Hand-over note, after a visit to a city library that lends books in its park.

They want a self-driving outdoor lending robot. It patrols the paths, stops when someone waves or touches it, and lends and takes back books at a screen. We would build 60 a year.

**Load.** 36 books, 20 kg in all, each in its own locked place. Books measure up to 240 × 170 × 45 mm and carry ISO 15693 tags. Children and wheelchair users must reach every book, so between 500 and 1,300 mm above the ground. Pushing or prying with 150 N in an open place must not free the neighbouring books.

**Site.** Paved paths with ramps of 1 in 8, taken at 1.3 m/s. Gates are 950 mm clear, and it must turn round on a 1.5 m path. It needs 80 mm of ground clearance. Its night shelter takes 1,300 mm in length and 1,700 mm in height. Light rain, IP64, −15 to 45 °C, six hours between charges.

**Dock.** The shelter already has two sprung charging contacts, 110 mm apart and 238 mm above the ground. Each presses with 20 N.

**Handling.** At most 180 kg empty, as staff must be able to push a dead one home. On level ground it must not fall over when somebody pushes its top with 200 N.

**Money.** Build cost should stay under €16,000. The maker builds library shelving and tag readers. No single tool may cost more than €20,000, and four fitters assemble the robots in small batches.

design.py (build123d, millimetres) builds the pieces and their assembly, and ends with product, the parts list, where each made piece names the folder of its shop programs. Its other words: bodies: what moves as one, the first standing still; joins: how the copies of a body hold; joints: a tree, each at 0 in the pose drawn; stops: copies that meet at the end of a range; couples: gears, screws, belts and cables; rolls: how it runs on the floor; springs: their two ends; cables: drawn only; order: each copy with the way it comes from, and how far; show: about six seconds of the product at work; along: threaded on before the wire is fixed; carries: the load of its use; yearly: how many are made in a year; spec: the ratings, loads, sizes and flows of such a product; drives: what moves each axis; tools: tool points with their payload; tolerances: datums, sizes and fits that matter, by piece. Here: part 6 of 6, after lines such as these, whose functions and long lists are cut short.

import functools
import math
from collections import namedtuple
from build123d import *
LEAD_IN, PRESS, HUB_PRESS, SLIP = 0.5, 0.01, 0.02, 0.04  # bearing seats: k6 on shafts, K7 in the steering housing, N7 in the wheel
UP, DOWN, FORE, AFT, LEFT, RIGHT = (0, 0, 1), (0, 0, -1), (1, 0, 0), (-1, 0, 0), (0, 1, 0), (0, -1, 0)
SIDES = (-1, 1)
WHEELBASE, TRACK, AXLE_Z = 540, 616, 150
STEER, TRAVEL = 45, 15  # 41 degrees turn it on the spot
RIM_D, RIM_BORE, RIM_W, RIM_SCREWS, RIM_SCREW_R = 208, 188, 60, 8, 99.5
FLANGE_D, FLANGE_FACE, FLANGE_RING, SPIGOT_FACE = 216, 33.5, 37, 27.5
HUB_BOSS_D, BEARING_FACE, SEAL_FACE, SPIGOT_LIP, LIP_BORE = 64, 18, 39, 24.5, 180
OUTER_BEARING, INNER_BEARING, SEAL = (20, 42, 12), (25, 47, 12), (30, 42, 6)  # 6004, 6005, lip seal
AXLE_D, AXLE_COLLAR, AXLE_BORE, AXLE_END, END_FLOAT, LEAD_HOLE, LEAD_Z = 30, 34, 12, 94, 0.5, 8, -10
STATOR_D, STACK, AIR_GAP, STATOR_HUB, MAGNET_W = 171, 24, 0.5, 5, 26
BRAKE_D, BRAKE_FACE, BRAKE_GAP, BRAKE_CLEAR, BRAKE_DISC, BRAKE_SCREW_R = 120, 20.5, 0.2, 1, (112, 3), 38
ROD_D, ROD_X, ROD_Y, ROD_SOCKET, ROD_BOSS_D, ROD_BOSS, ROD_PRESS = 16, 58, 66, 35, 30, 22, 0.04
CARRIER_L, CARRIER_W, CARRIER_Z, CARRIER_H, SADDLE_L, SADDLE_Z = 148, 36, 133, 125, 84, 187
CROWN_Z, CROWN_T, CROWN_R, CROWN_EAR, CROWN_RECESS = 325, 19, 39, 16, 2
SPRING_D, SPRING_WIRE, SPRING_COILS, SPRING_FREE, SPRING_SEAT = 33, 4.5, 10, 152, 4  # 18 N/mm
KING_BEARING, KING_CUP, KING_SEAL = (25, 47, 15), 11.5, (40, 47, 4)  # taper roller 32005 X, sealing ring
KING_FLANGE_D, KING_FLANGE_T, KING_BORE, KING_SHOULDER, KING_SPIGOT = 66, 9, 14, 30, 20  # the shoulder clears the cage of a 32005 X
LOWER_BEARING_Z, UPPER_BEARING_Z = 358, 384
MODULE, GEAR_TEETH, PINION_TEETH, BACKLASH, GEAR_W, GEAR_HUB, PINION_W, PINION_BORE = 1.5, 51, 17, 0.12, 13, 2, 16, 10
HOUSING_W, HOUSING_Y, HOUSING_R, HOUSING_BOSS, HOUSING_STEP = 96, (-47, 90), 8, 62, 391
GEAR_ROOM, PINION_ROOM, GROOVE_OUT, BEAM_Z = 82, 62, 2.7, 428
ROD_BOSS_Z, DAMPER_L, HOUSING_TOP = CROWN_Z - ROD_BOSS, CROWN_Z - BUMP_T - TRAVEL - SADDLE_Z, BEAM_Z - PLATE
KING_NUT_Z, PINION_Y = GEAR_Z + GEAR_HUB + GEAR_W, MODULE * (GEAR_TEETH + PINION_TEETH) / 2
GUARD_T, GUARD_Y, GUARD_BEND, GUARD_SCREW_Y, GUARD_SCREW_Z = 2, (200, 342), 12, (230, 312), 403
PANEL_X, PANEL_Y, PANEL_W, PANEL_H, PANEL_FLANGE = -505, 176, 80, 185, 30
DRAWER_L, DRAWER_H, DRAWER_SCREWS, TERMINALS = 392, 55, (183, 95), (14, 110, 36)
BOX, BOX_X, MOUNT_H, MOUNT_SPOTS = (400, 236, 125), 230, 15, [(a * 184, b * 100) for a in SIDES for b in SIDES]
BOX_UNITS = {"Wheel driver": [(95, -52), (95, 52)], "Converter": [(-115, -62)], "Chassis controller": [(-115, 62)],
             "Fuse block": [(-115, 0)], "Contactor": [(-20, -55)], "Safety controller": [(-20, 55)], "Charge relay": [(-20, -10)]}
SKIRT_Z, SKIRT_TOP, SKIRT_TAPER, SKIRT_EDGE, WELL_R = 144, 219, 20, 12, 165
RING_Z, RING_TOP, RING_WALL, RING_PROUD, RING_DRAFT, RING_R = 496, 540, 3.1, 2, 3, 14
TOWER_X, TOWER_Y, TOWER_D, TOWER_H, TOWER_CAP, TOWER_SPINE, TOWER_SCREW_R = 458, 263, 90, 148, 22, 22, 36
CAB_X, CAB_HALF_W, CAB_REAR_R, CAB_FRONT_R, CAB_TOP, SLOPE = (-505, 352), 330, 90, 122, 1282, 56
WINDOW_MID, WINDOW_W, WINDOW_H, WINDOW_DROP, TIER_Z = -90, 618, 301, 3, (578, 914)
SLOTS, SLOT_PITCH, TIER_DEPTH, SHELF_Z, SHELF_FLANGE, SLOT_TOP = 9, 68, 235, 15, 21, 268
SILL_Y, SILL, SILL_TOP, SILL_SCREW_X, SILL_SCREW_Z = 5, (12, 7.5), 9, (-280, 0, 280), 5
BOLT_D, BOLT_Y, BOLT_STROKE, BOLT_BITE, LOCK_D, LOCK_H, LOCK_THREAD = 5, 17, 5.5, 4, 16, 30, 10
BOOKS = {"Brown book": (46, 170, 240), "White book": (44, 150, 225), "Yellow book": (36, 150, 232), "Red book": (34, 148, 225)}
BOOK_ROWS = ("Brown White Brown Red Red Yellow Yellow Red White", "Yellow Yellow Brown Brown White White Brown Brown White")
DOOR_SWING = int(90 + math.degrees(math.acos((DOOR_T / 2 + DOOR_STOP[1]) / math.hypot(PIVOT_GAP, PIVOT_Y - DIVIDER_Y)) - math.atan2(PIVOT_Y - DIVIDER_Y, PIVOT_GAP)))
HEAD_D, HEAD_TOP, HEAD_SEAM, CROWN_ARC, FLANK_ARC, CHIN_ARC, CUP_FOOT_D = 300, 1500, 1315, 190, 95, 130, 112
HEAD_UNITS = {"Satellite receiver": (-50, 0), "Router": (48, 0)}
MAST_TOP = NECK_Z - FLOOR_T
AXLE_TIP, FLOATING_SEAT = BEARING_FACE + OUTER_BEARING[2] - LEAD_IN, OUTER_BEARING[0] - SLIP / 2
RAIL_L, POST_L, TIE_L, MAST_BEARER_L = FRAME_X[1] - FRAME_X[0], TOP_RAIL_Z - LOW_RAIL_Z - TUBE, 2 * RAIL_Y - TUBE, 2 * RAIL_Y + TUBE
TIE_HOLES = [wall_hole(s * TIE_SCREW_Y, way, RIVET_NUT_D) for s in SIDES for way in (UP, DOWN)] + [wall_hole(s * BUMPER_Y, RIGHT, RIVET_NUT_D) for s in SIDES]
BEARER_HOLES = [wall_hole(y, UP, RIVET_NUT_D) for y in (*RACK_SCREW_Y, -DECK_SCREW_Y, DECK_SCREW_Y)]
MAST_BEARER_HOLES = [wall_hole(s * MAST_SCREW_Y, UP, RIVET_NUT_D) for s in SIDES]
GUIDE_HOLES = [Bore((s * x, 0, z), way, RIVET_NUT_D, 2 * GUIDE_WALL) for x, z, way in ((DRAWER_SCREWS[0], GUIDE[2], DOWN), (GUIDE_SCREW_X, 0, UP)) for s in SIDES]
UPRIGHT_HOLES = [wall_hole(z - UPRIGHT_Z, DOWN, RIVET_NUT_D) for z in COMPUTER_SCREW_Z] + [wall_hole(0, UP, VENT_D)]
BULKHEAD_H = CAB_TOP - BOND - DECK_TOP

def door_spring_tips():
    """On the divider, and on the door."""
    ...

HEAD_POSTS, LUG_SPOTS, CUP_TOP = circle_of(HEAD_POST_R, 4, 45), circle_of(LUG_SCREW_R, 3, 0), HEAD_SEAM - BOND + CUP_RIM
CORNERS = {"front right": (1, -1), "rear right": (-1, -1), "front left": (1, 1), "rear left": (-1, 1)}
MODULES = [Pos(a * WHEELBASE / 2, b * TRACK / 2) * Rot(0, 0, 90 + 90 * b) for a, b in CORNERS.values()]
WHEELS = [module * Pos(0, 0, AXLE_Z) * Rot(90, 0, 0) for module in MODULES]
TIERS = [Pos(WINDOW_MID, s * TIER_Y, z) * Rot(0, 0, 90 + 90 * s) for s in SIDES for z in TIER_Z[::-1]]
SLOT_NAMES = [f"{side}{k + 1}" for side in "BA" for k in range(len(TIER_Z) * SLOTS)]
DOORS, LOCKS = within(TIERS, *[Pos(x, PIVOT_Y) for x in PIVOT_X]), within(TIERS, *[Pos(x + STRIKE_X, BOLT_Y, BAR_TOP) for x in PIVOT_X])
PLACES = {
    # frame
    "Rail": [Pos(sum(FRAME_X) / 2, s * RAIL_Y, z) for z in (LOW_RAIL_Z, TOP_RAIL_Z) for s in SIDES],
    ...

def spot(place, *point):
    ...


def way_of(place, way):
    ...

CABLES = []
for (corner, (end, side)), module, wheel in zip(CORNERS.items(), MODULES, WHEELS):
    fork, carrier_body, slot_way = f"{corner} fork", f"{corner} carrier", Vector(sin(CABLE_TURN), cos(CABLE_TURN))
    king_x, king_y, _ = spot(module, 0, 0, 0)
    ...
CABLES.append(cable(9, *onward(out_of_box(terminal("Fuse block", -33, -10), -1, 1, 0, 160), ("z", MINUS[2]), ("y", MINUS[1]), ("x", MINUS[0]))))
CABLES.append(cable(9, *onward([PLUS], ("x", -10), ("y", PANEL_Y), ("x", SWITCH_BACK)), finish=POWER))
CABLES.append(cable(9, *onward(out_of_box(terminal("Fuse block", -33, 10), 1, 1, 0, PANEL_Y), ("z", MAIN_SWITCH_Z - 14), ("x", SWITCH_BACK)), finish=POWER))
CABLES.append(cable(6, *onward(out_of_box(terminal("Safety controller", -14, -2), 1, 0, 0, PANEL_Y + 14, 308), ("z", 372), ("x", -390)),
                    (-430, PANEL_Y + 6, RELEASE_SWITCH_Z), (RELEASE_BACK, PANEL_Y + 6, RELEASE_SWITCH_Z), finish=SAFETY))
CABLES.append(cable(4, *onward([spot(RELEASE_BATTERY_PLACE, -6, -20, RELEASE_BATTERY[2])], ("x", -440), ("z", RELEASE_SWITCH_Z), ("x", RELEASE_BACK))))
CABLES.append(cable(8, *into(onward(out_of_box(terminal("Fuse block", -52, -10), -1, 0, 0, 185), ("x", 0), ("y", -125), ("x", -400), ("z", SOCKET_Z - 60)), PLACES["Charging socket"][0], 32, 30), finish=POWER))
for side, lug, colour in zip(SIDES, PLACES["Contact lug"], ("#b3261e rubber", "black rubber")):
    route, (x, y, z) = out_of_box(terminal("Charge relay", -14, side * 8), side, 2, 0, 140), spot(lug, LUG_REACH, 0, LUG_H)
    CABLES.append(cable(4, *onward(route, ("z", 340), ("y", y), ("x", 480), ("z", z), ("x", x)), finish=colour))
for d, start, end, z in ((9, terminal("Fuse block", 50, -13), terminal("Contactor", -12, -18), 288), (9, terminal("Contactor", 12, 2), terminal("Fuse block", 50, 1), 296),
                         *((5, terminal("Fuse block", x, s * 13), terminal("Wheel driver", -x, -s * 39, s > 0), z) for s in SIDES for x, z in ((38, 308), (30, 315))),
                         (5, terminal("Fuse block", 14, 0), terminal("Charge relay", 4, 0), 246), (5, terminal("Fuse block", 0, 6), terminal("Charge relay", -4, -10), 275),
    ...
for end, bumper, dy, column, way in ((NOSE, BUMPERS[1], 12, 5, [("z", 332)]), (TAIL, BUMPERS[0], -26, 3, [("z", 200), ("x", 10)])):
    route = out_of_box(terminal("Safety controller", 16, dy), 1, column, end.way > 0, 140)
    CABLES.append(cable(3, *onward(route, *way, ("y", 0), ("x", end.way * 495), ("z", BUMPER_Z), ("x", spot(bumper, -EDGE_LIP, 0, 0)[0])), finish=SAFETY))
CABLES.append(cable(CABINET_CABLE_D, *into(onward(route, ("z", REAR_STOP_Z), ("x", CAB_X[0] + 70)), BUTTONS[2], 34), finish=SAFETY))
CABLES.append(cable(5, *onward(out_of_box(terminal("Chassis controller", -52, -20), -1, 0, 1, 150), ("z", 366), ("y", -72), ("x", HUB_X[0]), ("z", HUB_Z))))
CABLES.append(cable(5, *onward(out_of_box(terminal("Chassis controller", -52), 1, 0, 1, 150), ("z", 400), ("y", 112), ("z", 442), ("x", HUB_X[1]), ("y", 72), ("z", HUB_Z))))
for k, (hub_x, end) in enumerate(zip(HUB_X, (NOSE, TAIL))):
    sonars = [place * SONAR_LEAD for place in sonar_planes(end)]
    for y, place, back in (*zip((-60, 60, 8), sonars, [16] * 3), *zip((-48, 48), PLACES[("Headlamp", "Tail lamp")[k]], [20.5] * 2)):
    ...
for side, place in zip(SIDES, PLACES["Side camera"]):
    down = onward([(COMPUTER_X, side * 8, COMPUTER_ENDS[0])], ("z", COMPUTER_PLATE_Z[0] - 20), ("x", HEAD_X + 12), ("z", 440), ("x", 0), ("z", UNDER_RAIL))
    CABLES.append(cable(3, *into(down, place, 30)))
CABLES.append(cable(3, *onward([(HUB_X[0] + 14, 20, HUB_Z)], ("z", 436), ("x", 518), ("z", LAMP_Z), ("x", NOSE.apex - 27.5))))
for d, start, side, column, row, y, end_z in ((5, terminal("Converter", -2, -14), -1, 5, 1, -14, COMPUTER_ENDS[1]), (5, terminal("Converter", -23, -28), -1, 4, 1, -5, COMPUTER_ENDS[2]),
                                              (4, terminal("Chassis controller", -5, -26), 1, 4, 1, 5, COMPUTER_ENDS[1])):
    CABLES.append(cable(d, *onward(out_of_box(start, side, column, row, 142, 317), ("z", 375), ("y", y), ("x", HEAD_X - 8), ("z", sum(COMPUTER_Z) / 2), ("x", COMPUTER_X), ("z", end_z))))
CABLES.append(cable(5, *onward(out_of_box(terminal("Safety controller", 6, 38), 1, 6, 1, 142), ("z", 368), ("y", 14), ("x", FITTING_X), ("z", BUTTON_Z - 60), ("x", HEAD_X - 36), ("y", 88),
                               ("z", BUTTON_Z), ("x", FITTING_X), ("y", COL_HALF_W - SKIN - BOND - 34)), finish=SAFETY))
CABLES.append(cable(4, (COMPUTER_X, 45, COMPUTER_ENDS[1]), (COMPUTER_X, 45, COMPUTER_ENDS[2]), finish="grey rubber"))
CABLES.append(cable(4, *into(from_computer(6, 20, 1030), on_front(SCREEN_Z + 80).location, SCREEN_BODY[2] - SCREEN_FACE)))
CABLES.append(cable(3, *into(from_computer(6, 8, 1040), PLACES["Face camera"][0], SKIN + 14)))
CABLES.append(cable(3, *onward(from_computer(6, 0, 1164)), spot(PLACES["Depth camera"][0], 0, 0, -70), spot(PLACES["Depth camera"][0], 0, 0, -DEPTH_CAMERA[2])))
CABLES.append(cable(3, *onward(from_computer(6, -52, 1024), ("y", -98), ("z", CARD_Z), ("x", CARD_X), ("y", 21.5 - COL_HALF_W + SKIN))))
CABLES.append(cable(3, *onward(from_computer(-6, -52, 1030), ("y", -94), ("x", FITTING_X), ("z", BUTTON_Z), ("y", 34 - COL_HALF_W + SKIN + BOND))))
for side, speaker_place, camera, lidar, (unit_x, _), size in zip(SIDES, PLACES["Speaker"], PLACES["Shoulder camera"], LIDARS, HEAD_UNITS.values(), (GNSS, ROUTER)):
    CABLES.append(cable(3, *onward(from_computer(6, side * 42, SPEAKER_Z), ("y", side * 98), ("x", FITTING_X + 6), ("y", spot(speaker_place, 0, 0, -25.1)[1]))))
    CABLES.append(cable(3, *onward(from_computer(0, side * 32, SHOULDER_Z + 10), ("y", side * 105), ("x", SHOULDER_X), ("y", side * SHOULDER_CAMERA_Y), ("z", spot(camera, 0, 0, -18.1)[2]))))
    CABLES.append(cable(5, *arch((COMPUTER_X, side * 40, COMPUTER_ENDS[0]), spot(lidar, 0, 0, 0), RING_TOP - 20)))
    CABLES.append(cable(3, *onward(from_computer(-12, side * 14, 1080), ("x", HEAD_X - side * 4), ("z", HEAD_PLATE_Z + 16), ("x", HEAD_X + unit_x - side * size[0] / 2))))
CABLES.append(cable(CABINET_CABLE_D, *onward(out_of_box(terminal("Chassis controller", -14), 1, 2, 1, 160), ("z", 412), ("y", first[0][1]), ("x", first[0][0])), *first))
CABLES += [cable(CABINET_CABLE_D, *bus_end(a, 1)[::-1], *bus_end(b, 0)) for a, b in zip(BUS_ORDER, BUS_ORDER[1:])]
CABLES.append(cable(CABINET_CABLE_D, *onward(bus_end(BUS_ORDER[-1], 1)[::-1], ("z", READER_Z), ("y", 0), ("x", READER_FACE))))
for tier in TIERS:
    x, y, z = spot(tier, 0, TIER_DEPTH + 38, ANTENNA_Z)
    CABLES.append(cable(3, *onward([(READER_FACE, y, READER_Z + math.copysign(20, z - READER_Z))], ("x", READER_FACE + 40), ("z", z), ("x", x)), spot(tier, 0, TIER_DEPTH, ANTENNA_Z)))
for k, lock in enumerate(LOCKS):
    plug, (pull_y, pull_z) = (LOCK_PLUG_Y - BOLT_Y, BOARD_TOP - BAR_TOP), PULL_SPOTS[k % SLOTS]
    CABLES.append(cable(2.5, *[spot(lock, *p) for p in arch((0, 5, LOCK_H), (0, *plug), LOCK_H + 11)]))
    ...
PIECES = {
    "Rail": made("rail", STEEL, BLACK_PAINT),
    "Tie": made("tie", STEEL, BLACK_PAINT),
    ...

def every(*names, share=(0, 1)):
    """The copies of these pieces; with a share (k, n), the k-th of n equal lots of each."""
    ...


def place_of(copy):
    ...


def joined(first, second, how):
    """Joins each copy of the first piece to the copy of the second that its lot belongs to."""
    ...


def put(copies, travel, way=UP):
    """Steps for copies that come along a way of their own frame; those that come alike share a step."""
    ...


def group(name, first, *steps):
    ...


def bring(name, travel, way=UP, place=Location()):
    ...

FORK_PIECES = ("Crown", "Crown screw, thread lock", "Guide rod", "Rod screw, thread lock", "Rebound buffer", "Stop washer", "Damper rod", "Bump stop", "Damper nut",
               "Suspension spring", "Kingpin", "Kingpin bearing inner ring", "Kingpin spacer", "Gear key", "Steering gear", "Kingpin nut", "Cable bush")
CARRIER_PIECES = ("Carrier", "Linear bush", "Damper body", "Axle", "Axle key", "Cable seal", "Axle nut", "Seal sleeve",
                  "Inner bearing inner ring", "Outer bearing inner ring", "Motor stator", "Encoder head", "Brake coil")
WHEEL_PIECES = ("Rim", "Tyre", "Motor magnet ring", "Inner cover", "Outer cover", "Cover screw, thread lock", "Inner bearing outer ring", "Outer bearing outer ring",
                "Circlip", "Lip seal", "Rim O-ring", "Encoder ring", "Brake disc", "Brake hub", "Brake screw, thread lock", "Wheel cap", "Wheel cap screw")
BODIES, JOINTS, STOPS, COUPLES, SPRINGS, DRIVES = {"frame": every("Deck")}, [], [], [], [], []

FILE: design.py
for k, (corner, module) in enumerate(zip(CORNERS, MODULES)):
    fork, carrier_body, wheel, pinion_body, steering, suspension = (f"{corner} {part}" for part in ("fork", "carrier", "wheel", "pinion", "steering", "suspension"))
    own = functools.partial(every, share=(k, len(MODULES)))
    BODIES.update({fork: own(*FORK_PIECES), carrier_body: own(*CARRIER_PIECES), wheel: own(*WHEEL_PIECES), pinion_body: own("Pinion", "Steering servo shaft")})
    JOINTS += [{"name": steering, "type": "hinge", "on": "frame", "moves": fork, "at": spot(module, 0, 0, UPPER_BEARING_Z), "axis": UP, "range": [-STEER, STEER]},
               {"name": pinion_body, "type": "hinge", "on": "frame", "moves": pinion_body, "at": spot(module, 0, PINION_Y, BEAM_Z), "axis": UP},
               {"name": suspension, "type": "slide", "on": fork, "moves": carrier_body, "at": spot(module, 0, ROD_Y, SADDLE_Z), "axis": UP, "range": [-TRAVEL, TRAVEL]},
               {"name": wheel, "type": "hinge", "on": carrier_body, "moves": wheel, "at": spot(module, 0, 0, AXLE_Z), "axis": LEFT}]
    STOPS += [{"joint": suspension, "at": TRAVEL, "between": own("Damper body", "Bump stop")},
              {"joint": suspension, "at": -TRAVEL, "between": [own("Linear bush")[0], own("Rebound buffer")[0]]}]
    COUPLES.append({"follows": pinion_body, "drive": steering, "ratio": -GEAR_TEETH / PINION_TEETH, "between": own("Pinion", "Steering gear")})
    SPRINGS.append({"copy": own("Suspension spring")[0], "from": [carrier_body, spot(module, 0, ROD_Y, SADDLE_Z + SPRING_SEAT)], "to": [fork, spot(module, 0, ROD_Y, CROWN_Z)]})
    DRIVES += [{"joint": wheel, "by": own("Motor stator", "Motor magnet ring"), "rated": 12, "peak": 35, "speed": 570, "brake": True},
               {"joint": steering, "by": own("Steering servo case", "Steering servo shaft"), "rated": 25, "peak": 50, "speed": 30}]
for k, (slot, hinge, lock) in enumerate(zip(SLOT_NAMES, DOORS, LOCKS)):
    leaf, bolt, (tier, bay) = f"door {slot}", f"lock {slot}", divmod(k, SLOTS)
    BODIES.update({leaf: [f"Door-{k + 1}", f"Door magnet-{k + 1}"], bolt: [f"Lock bolt-{k + 1}"]})
    JOINTS += [{"name": bolt, "type": "slide", "on": "frame", "moves": bolt, "at": spot(lock, 0, 0, 0), "axis": UP, "range": [0, BOLT_STROKE]},
               {"name": leaf, "type": "hinge", "on": "frame", "moves": leaf, "at": spot(hinge, 0, 0, SILL_TOP), "axis": DOWN, "range": [0, DOOR_SWING], "after": {bolt: BOLT_STROKE}}]
    STOPS += [{"joint": leaf, "at": 0, "between": [f"Door-{k + 1}", f"Shelf-{tier + 1}"]},
              {"joint": leaf, "at": DOOR_SWING, "between": [f"Door-{k + 1}", f"Divider-{tier * (SLOTS + 1) + bay + 1}"]}]
    SPRINGS.append({"copy": f"Door spring-{k + 1}", "from": ["frame", spot(hinge, *door_spring_tips()[0])], "to": [leaf, spot(hinge, *door_spring_tips()[1])]})
    DRIVES.append({"joint": bolt, "by": [f"Lock solenoid-{k + 1}", f"Lock bolt-{k + 1}"], "rated": 3, "peak": 6, "speed": 100})

# ================================================================ joins
CLEAT_COVERS = ["Nose cover-1"] * 4 + ["Tail cover-1"] * 3 + ["Side cover-1"] * 2 + ["Side cover-2"] * 2
SONAR_COVERS = ["Nose cover-1"] * 3 + ["Tail cover-1"] * 3 + ["Side cover-1"] * 2 + ["Side cover-2"] * 2
TUBE_HOLES = {"Tie": TIE_HOLES, "Bearer": BEARER_HOLES, "Mast bearer": MAST_BEARER_HOLES, "Drawer guide": GUIDE_HOLES, "Upright": UPRIGHT_HOLES}
TUBE_MOUTHS = [(copy, spot(place_of(copy), *hole.at)) for name, holes in TUBE_HOLES.items() for copy in every(name) for hole in holes]
RIVET_NUT_TUBES = {nut: min(TUBE_MOUTHS, key=lambda mouth: math.dist(mouth[1], place_of(nut).position))[0] for nut in every("Rivet nut")}
JOINS = [[tie, f"Rail-{k}", "weld"] for tie in every("Tie") for k in (1, 2)]
JOINS += [[bearer, f"Rail-{k}", "weld"] for bearer in every("Bearer", "Mast bearer") for k in (3, 4)]
JOINS += [[post, other, "weld"] for k, post in enumerate(every("Post")) for other in (f"Rail-{k // 4 + 1}", f"Rail-{k // 4 + 3}", f"Axle beam-{k % 4 // 2 + 1}")]
# Rivet nuts are pulled up behind the wall; their bulge isn't drawn
JOINS += [[*pair, "crimp"] for pair in RIVET_NUT_TUBES.items()] + joined("Lid nut", "Electronics box", "crimp")
JOINS += [[*pair, "press"] for pair in zip(every("Trunk grommet"), every("Mast foot", "Mast head"))]
JOINS += [[knob, "Bulkhead-1", "snap"] for knob in every("Release knob")]
JOINS += [[*pair, "glue"] for pair in (*zip(every("Cleat"), CLEAT_COVERS), *zip(every("Ultrasonic sensor"), SONAR_COVERS))]
JOINS += [[f"{name}-{k + 1}", f"Shelf-{1 + (place.position.Z < TIER_Z[1])}", "rests"] for name in BOOKS for k, place in enumerate(PLACES[name])]
# The dividers are set in silicone, which also seals their slots in the shelf.
for how, pairs in {
    "weld": [("Upright", "Mast foot"), ("Upright", "Mast head"), ("Box end", "Electronics box")],
    "snap": [("Right cable entry", "Electronics box"), ("Left cable entry", "Electronics box"), ("Blanking plug", "Deck cover"), ("Deck plug", "Deck"),
             ("Grommet", "Gear lid"), ("Deck grommet", "Deck"), ("Circlip", "Inner cover"), ("Safety edge", "Bumper bar")],
    "press": [("Tyre", "Rim"), ("Inner bearing outer ring", "Inner cover"), ("Outer bearing outer ring", "Outer cover"),
              ("Inner bearing inner ring", "Axle"), ("Lip seal", "Inner cover"), ("Kingpin seal", "Steering housing"), ("Guide rod", "Crown"),
              ("Kingpin bearing outer ring", "Steering housing"), ("Kingpin bearing inner ring", "Kingpin"), ("Cable bush", "Kingpin"),
              ("Linear bush", "Carrier"), ("Cable seal", "Axle"), ("Dowel", "Steering housing"), ("Bump stop", "Damper rod"), ("Panel nut", "Switch panel"),
              ("Mount nut", "Belly plate"), ("Deck nut", "Deck"), ("Roof nut", "Bulkhead"), ("Sill nut", "Shelf"), ("Shelf nut", "Shelf")],
    "glue": [("Motor stator", "Axle"), ("Brake coil", "Axle"), ("Pinion", "Steering servo shaft"),
             ("Motor magnet ring", "Rim"), ("Encoder ring", "Inner cover"), ("Encoder head", "Motor stator"), ("Lid gasket", "Box lid"), ("Screen gasket", "Touch screen"),
             ("Door magnet", "Door"), ("Divider", "Shelf"), ("Drip rail", "Cabinet wall"), ("Foot seal", "Deck cover"), ("Foot peg", "Deck cover"),
             ("Cover rib", "Side cover"), ("Nose band", "Nose cover"), ("Tail band", "Tail cover"), ("Headlamp", "Nose cover"),
             ("Tail lamp", "Tail cover"), ("Horn", "Nose cover"), ("Dock block", "Nose cover"), ("RFID antenna", "Shelf"),
             ("Number strip", "Lock bar"), ("Niche", "Cabinet wall"), ("Roof", "Cabinet wall"), ("Hatch strip", "Cabinet wall"),
             ("Yoke", "Column back"), ("Waist", "Column back"), ("Face camera", "Fascia"), ("Depth camera", "Yoke"), ("Speaker", "Column back"),
             ("Card reader", "Column back"), ("Right shoulder", "Yoke"), ("Left shoulder", "Yoke"), ("Shoulder camera", "Shoulder pan"), ("Neck flare", "Yoke"), ("Dome lug", "Dome")],
}.items():
    JOINS += [join for pair in pairs for join in joined(*pair, how)]


# ================================================================ order of assembly
def corner_steps(k):
    """Hub motor, fork, steering unit and servo are built on the bench and hung under the axle beam as one; they come out the same way."""
    own, name, wheel = functools.partial(every, share=(k, len(MODULES))), list(CORNERS)[k], WHEELS[k]
    rod_screws, outer_rings, inner_rings = own("Rod screw, thread lock"), own("Kingpin bearing outer ring"), own("Kingpin bearing inner ring")
    keys, bushes = own("Axle key"), own("Linear bush")
    return [
        *group(f"{name} inner cover", own("Inner cover"), put(own("Inner bearing outer ring", "Inner bearing inner ring"), 20, DOWN), put(own("Circlip"), 10, DOWN), put(own("Lip seal"), 15),
               put(own("Encoder ring"), 20, DOWN), put(own("Rim O-ring")[:1], 20)),
        *group(f"{name} outer cover", own("Outer cover"), put(own("Outer bearing outer ring", "Outer bearing inner ring"), 20, DOWN), put(own("Brake hub"), 20, DOWN),
               put(own("Brake screw, thread lock"), 20), put(own("Rim O-ring")[1:], 20, DOWN)),
        *group(f"{name} rim", own("Rim"), put(own("Motor magnet ring"), 50), put(own("Tyre"), 80)),
        *group(f"{name} carrier", own("Carrier"), put(bushes, 25)),
        *group(f"{name} hub motor", own("Axle"), put(keys[:1], 12), put(own("Motor stator"), 55), put(own("Encoder head"), 30, DOWN), put(own("Brake coil", "Brake disc"), 35),
               bring(f"{name} inner cover", 90, DOWN, wheel), bring(f"{name} rim", 80, UP, wheel), bring(f"{name} outer cover", 30, UP, wheel),
               put(own("Cover screw, thread lock"), 20), put(own("Seal sleeve"), 70), put(keys[1:], 12), bring(f"{name} carrier", 55, DOWN, wheel), put(own("Axle nut"), 15),
               put(own("Cable seal"), 20), put(own("Damper body", "Damper rod"), 90), put(own("Bump stop"), 45), put(own("Suspension spring"), 175)),
        *group(f"{name} housing", own("Steering housing"), put([outer_rings[0], inner_rings[0]], 20, DOWN), put(own("Kingpin seal"), 10, DOWN), put(own("Kingpin spacer"), 60),
               put([outer_rings[1], inner_rings[1]], 45, DOWN), put(own("Dowel"), 15), put(own("Housing O-ring"), 5)),
        *group(f"{name} servo", own("Steering servo case", "Steering servo shaft"), put(own("Pinion"), 20, DOWN), put(own("Servo O-ring"), 35, DOWN)),
        *group(f"{name} gear lid", own("Gear lid"), put(own("Grommet"), 10), bring(f"{name} servo", 35), put(own("Servo screw, thread lock"), 20)),
        *group(f"{name} fork", own("Crown"), put(own("Kingpin"), 10), put(own("Crown screw, thread lock"), 32), put(own("Guide rod"), 40, DOWN), put(rod_screws[:2], 20),
               bring(f"{name} hub motor", 250, DOWN), put(own("Damper nut"), 15), put(own("Rebound buffer"), 10, DOWN), put(own("Stop washer"), 10), put(rod_screws[2:], 20),
               bring(f"{name} housing", 85), put(own("Gear key"), 8), put(own("Steering gear"), 30), put(own("Kingpin nut"), 15), put(own("Cable bush"), 25),
               bring(f"{name} gear lid", 35), put(own("Gear lid screw, thread lock"), 15)),
        *bring(f"{name} fork", 110, DOWN), *put(own("Housing screw, thread lock"), 20),
    ]


def tier_steps(k):
    """A tier is built on the bench, where a comb holds its doors shut and upright until the cheeks are on; it then slides in between the bulkheads."""
    own, name = functools.partial(every, share=(k, len(TIERS))), f"tier {k + 1}"
    books = [copy for copy in every(*BOOKS) if k < len(BOOK_ROWS) and 0 < place_of(copy).position.Z - TIERS[k].position.Z < SLOT_TOP]
    return [
        *group(f"{name} lock bar", own("Lock bar"), put(own("Lock solenoid", "Lock bolt"), 20), put(own("Board standoff"), 10), put(own("Tier board"), 30),
               put(own("Board screw"), 10), put(own("Door contact"), 20), put(own("Number strip"), 10)),
        *group(name, own("Shelf"), put(own("Sill nut", "Shelf nut"), 10), put(own("Sill"), 20, RIGHT), put(own("Sill screw"), 20), put(own("RFID antenna"), 20), put(own("Divider"), 20), put(books, SLOT_TOP),
               put(own("Door spring"), SLOT_TOP), put(own("Door"), SLOT_TOP + 10), put(own("Door magnet"), 15), bring(f"{name} lock bar", 20),
               put(own("Cheek")[:1], 10, DOWN), put(own("Cheek")[1:], 10), put(own("Cheek screw"), 12)),
        *bring(name, TIER_DEPTH + 40, RIGHT, TIERS[k]), *put(own("Lock bar screw"), 16), *put(own("Shelf screw"), 16),
    ]


def cover_steps(cover, *steps):
    """A chassis cover with its cleats and ultrasonic sensors."""
    cleats, sonars = ([copy for copy, host in zip(every(name), hosts) if host == cover] for name, hosts in (("Cleat", CLEAT_COVERS), ("Ultrasonic sensor", SONAR_COVERS)))
    return group(cover.lower(), [cover], put(cleats, 10, DOWN), put(sonars, 25), *steps)


def rivet_nuts(*tubes):
    return put([nut for nut, host in RIVET_NUT_TUBES.items() if host in tubes], 20)


def tower_steps(k, tower_name, lidar):
    return group(tower_name.lower(), every(tower_name), put(every(lidar), TOWER_D, RIGHT), put(every("Lidar screw", share=(k, 2)), 70))


# The towers, the battery and the chassis covers go on last, as they come off again for service.
ORDER = [
    {"put": every("Rail")[:2]}, *put(every("Tie"), 40), *put(every("Post"), 40, AFT), *put(every("Axle beam"), 50), *put(every("Rail")[2:], 40),
    *put(every("Bearer", "Mast bearer"), 40), *rivet_nuts(*every("Tie", "Bearer", "Mast bearer")),
    *[step for k in range(len(MODULES)) for step in corner_steps(k)], *put(every("Mudguard"), 30, FORE),
    *[{"put": [copy], "path": [way_of(place, (0, 0, 20)), [0, math.copysign(GUARD_Y[0], place.position.Y), 0]]} for copy, place in zip(every("Mudguard screw"), PLACES["Mudguard screw"])],
    *group("box lid", every("Box lid"), put(every("Lid gasket"), 30, DOWN)),
    *group("electronics box", every("Electronics box"), put(every("Box end"), 10), put(every("Lid nut"), 20), put(every(*BOX_UNITS), BOX[2]), put(every("Unit screw"), 15),
           put(every("Right cable entry", "Left cable entry"), 10)),
    *[step for guide in every("Drawer guide") for step in group(guide.lower(), [guide], rivet_nuts(guide))],
    *group("belly", every("Belly plate"), put(every("Mount nut"), 10), bring("drawer guide-1", 10), bring("drawer guide-2", 10), put(every("Guide screw"), 15),
           put(every("Drawer hook"), 10), put(every("Hook screw"), 20), put(every("Rubber mount"), 15), bring("electronics box", 20),
           put(every("Mount screw"), BOX[2] + 10), bring("box lid", 35), put(every("Lid screw"), 15)),
    {"put": ["@belly"], "path": [[0, 0, 15], [RAIL_L + 20, 0, 0]]}, *put(every("Belly screw"), 20),
    *put(every("Ballast"), 40, DOWN), *put(every("Ballast screw"), 30),
    *group("switch panel", every("Switch panel"), put(every("Panel nut"), 10), put(every("Main switch", "Brake release switch"), 35, DOWN), put(every("Button nut")[3:5], 30),
           put(every("Release battery"), 40), put(every("Release battery screw"), 15)),
    *group("deck", every("Deck"), put(every("Deck nut", "Deck grommet"), 10), put(every("Sensor hub", "Motor socket"), 10), put(every("Hub screw"), 15), put(every("Deck standoff"), 15),
           bring("switch panel", 10, DOWN), put(every("Panel screw"), 15)),
    *bring("deck", PANEL_H + 10), *put(every("Deck screw"), 20),
    *group("computers", every("Computer plate"), put(every("Computer"), 10), put(every("Computer screw"), 15)),
    *group("mast", every("Mast foot"), put(every("Upright"), 20, FORE), put(every("Mast head"), 20), rivet_nuts(*every("Upright")), put(every("Trunk grommet"), 15),
           bring("computers", 20, FORE), put(every("Computer plate screw"), 20)),
    *bring("mast", 20), *put(every("Mast screw"), 30),
    *put(every("Skirt"), SKIRT_TOP + 10, DOWN), *put(every("Skirt screw"), 20),
    *put(every("Bumper post"), 75), *put(every("Bumper bar"), 30, FORE), *put(every("Bumper screw"), 115), *put(every("Safety edge"), 50, FORE),
    *group("deck cover", every("Deck cover"), put(every("Foot seal", "Foot peg"), 10)),
    *bring("deck cover", MAST_TOP - RING_Z + 10), *put(every("Deck cover screw"), 15),
    *put(every("Bulkhead"), 60), *[{"put": every("Bulkhead screw", share=(k, 2)), "path": [[0, 0, 20], [-s * 40, 0, 0], [0, 0, BULKHEAD_H]]} for k, s in enumerate(SIDES)],
    *put(every("Roof nut"), 10), *put(every("RFID reader"), 20), *put(every("Reader screw"), 15),
    *[step for k in range(len(TIERS)) for step in tier_steps(k)], *put(every("Release knob"), 15),
    *group("cabinet", every("Cabinet wall"), put(every("Niche"), 130, FORE), put(every("Hatch strip"), 20, DOWN), put(every("Hatch"), 20), put(every("Hatch screw"), 20),
           put(["Hatch lock-1", "Emergency stop button-2"], 40), put(["Button nut-3", "Button nut-6"], 40), put(every("Hatch cam"), 10, DOWN), put(every("Cam screw"), 15), put(every("Roof"), 200)),
    *bring("cabinet", CAB_TOP - RING_TOP + 10), *put(every("Roof screw"), 20), *put(every("Drip rail"), 30, RIGHT),
    *group("screen", every("Touch screen"), put(every("Screen gasket"), 10)),
    *group("fascia", every("Fascia"), bring("screen", 60, DOWN, place_of("Touch screen-1")), put(every("Screen screw"), 15), put(every("Face camera"), 20, DOWN)),
    *[step for k in range(2) for step in group(f"pan {k + 1}", [f"Shoulder pan-{k + 1}"], put([f"Shoulder camera-{k + 1}"], 30, DOWN))],
    *group("yoke", every("Yoke"), put(every("Depth camera"), 30), put(every("Right shoulder"), 30, RIGHT), put(every("Left shoulder"), 30, LEFT),
           bring("pan 1", 20, DOWN), bring("pan 2", 20, DOWN), put(every("Pan screw"), 40)),
    *group("column", every("Column back"), put(every("Speaker"), 20, DOWN), put([*every("Card reader", "Power button"), "Emergency stop button-1"], 40), put(every("Button nut")[:2], 40),
           put(every("Waist"), 40, FORE), bring("fascia", 60, FORE), put(every("Fascia screw"), 15), bring("yoke", 130)),
    *bring("column", CAB_TOP - RING_TOP + 10), *put(every("Neck flare"), 20), *put(every("Neck"), 60), *put(every("Head cup"), 20), *put(every("Neck screw"), 130),
    *group("head plate", every("Head plate"), put(every(*HEAD_UNITS), 10), put(every("Head unit screw"), 15)),
    *bring("head plate", 20), *put(every("Head plate screw"), 20),
    *group("dome", every("Dome"), put(every("Dome lug"), 20, AFT)), *bring("dome", 60),
    *[{"put": [copy], "path": [[0, 0, -38], [0, math.copysign(HEAD_D / 2, y), 0]]} for copy, (_, y) in zip(every("Dome screw"), LUG_SPOTS)],
    *tower_steps(0, "Right tower", "Dome lidar"), *tower_steps(1, "Left tower", "Ring lidar"), *bring("right tower", 120), *bring("left tower", 120),
    *put(every("Tower screw"), 70), *put(every("Deck plug"), 10),
    *group("battery", every("Battery drawer"), put(every("Battery"), DRAWER_H + 10), put(every("Battery screw"), 15)),
    *bring("battery", DRAWER_L + 150, AFT), *put(every("Drawer screw"), 20),
    *[step for k, s in enumerate(SIDES) for step in (*cover_steps(f"Side cover-{k + 1}", put(every("Cover rib", share=(k, 2)), 10, DOWN),
                                                                  put([f"Side camera-{k + 1}"], 40), put([f"Camera nut-{k + 1}"], 35)),
                                                     *bring(f"side cover-{k + 1}", 50, (0, s, 0)))],
    *[step for k in range(2) for step in group(f"dock {k + 1}", [f"Dock block-{k + 1}"], put([f"Dock contact-{k + 1}"], 35), put(every("Contact screw", share=(k, 2)), 15),
                                              put([f"Contact lug-{k + 1}"], 10), put([f"Terminal screw-{k + 1}"], 25))],
    *cover_steps("Nose cover-1", put(every("Nose band"), 120, FORE), put(every("Headlamp"), 30), put(every("Horn"), 20, DOWN), bring("dock 1", 40, AFT), bring("dock 2", 40, AFT)),
    *cover_steps("Tail cover-1", put(every("Tail band"), 210, AFT), put(every("Tail lamp"), 30), put(every("Charging socket"), 40), put(every("Socket nut"), 35)),
    *bring("nose cover-1", 220, FORE), *bring("tail cover-1", 220, AFT), *put(every("Cleat screw"), 65), *put(every("Blanking plug"), 10),
    *put(every("Wheel cap"), 20), *put(every("Wheel cap screw"), 35),
]


def steered(front, rear):
    return {f"{corner} steering": front if a > 0 else rear for corner, (a, _) in CORNERS.items()}


# A door springs open when its bolt is drawn; the borrower's hand shuts it.
LOANS = ("B3", "B7", "B14")
SHOW = [{"move": {"roll": 400, "front right suspension": TRAVEL - 3}, "seconds": 0.9}, {"move": {"roll": 600, "front right suspension": 0}, "seconds": 0.6},
        {"move": steered(35, -35), "seconds": 1.2}, {"move": steered(0, 0), "seconds": 1.2},
        {"move": {f"lock {slot}": BOLT_STROKE for slot in LOANS}, "seconds": 0.2}, {"move": {f"door {slot}": DOOR_SWING for slot in LOANS}, "seconds": 1},
        {"light": True, "seconds": 0.4}, {"move": {f"door {slot}": 0 for slot in LOANS}, "seconds": 0.8}, {"move": {f"lock {slot}": 0 for slot in LOANS}, "seconds": 0.2}]


def seats(face, band, *rounds, shoulders=()):
    """Bearing seats and spigots, each a diameter as drawn and a place along z; the first is the register. Shoulders are placed from the face."""
    points = [[d / 2, 0, z] for d, z in rounds]
    return {"general": "ISO 2768-mK", "datums": [face, points[0]],
            "features": [{"at": point, "size": band, "ra": 0.8} for point in points] + [{"at": [d / 2, 0, z], "place": 0.1} for d, z in shoulders]}


COVER_FACE, COVER_SPIGOT = [0, FLANGE_D / 2 - 2, RIM_W / 2], (RIM_BORE - SLIP, SPIGOT_FACE)
product = {
    "name": "Outdoor library delivery robot",
    "yearly": 60,
    "pieces": PIECES,
    "bodies": BODIES,
    "joins": JOINS,
    "joints": JOINTS,
    "stops": STOPS,
    "couples": COUPLES,
    "springs": SPRINGS,
    "drives": DRIVES,
    "rolls": {"along": FORE, "wheels": [[f"{corner} wheel", f"Tyre-{k + 1}"] for k, corner in enumerate(CORNERS)]},
    "tools": [{"on": f"Shelf-{k + 1}", "at": spot(tier, 0, TIER_DEPTH / 2, SHELF_Z), "payload_kg": 5} for k, tier in enumerate(TIERS)],
    "carries": [{"on": [shelf], "newtons": 50} for shelf in every("Shelf")],
    # Rails
    #   48 V, 100 A    battery (30 Ah) with its terminal fuse, main switch on the tail, fuse block: one 9 mm cable of 16 mm2 a pole. All peaks together
    #                  are 4 x 18 + 4 x 3 + 8 = 92 A. Charged at 15 A, through 20 A breakers, from the socket (8 mm, 2 x 2.5 mm2) or the dock contacts
    #                  (4 mm, 4 mm2 each). The charge relay keeps the contacts dead until the chassis controller sees the dock; one 5 mm cable of
    #                  6 mm2 a pole joins it to the fuse block.
    #   48 V, switched fuse block, contactor, and back to the block's switched bar (16 mm2). From there 40 A and two 5 mm cables of 6 mm2 to each of the
    #                  two wheel drivers (36 A peak), and 7.5 A to the steering servos of either side (0.75 mm2).
    #   24 V, 10 A     converter (10 A breaker, 1.5 mm2): chassis and safety controllers, coils of contactor and charge relay, brakes, sensor hubs,
    #                  both computers, and the release battery's charger.
    #   12 V, 10 A     converter: the cabinet's bus, by way of the chassis controller, which limits it to 5 A. The tier boards make their own 3.3 V.
    #   24 V, 2.4 A    brake feed: two contacts in series in the safety controller, then the release switch on the tail (6 mm), then each wheel driver's
    #                  brake terminal (5 mm). Turned by its key, that switch opens the stop loop and feeds the brakes from the release battery instead,
    #                  so that a dead or stopped robot can be pushed for 25 minutes. That battery's output runs through the hand grip
    #                  plugged into it, so the brakes clamp when the grip is let go. The grip, with two make contacts in series and a 1.5 m lead,
    #                  is bought loose, one with each robot, and isn't drawn.
    # Loads and inputs
    #   Hub motor, 6 A, 18 A peak (3 x 1.5 mm2); Hall sensors; ring encoder; brake, 0.6 A: one channel of its side's wheel driver (15 A, 30 A peak), by
    #     an 8 mm hybrid cable to its socket under the deck, and on through kingpin, crown, a slack loop and the axle's seal.
    #   Steering servo, 1 A, 3 A peak, with its own driver and absolute encoder: one 6 mm cable for supply and CAN, from the fuse block.
    #   Lock, 0.5 A: a MOSFET of its tier board (2.5 mm lead). Its bolt switch and the door's reed contact (2 mm) are in series on one input, which so
    #     reads "shut and locked". The robot calls to the borrower, and doesn't drive, until all 36 do. Behind the locked hatch a wire draws each bolt by hand.
    #   Tier boards and RFID reader: one 5 mm bus, 12 V and RS-485, from the chassis controller. Antennas: the reader's four ports, by 3 mm coaxial leads.
    #   Ultrasonic sensors, lamps, horn: the front or rear sensor hub, by 3 mm leads; 24 V and CAN from the chassis controller to each hub (5 mm).
    #   Lidars (5 mm) and side cameras (3 mm): the lower computer. Screen, other cameras, speakers, card reader, power button, satellite receiver,
    #     router: the upper computer, by 3 and 4 mm leads. Both computers give 12 V and USB. No unit has a fan.
    #   Both stop buttons (5 mm) and both safety edges (3 mm), all yellow: an input each of the safety controller. It opens the contactor, which cuts
    #     wheel drivers and steering servos, takes both channels of the drivers' safe torque off, and breaks the brake feed. The computers stay on.
    # The harness is plugged into the box on the bench, before entry frames and lid go on, and is then tied to frame and mast every 200 mm.
    # Each lead ends in a keyed plug; ties, plugs and the release wires' loops aren't drawn
    "cables": CABLES,
    "order": ORDER,
    "show": SHOW,
    "tolerances": {"Inner cover": seats(COVER_FACE, "JS7", (INNER_BEARING[1] - HUB_PRESS, BEARING_FACE + 6), COVER_SPIGOT, shoulders=[(SEAL[1] + 2, RIM_W / 2)]),
                   "Outer cover": seats(COVER_FACE, "JS7", (OUTER_BEARING[1] - HUB_PRESS, BEARING_FACE + 6), COVER_SPIGOT, shoulders=[(BRAKE_D, SPIGOT_FACE)]),
                   "Rim": seats([RIM_SCREW_R, 0, RIM_W / 2], "H7", (RIM_BORE, 0), shoulders=[(2 * RIM_SCREW_R, -RIM_W / 2)]),
                   "Axle": seats([AXLE_D / 2 - 1, 0, -BEARING_FACE], "js6", (INNER_BEARING[0] + PRESS, -BEARING_FACE - 6), (FLOATING_SEAT, BEARING_FACE + 6),
                                 shoulders=[(AXLE_COLLAR - 2, -STATOR_HUB)]),
                   "Kingpin": seats([KING_SHOULDER / 2 - 1, 0, LOWER_BEARING_Z], "js6", (KING_BEARING[0] + PRESS, LOWER_BEARING_Z + 6)),
                   "Steering housing": seats([0, HOUSING_Y[1] - 2, HOUSING_TOP], "JS7", *[(KING_BEARING[1] - PRESS, z + 6) for z in (LOWER_BEARING_Z, UPPER_BEARING_Z)])},
    # IP64 holds for motors, steering, battery, electronics box and sensors; book slots, column and head only shed rain
    "spec": {"size": [1150, 730, HEAD_TOP], "grams": 175000, "volts": 48, "watts": 200, "run_hours": 6, "ip": 64, "use": "outdoor", "celsius": [-15, 45]},
}
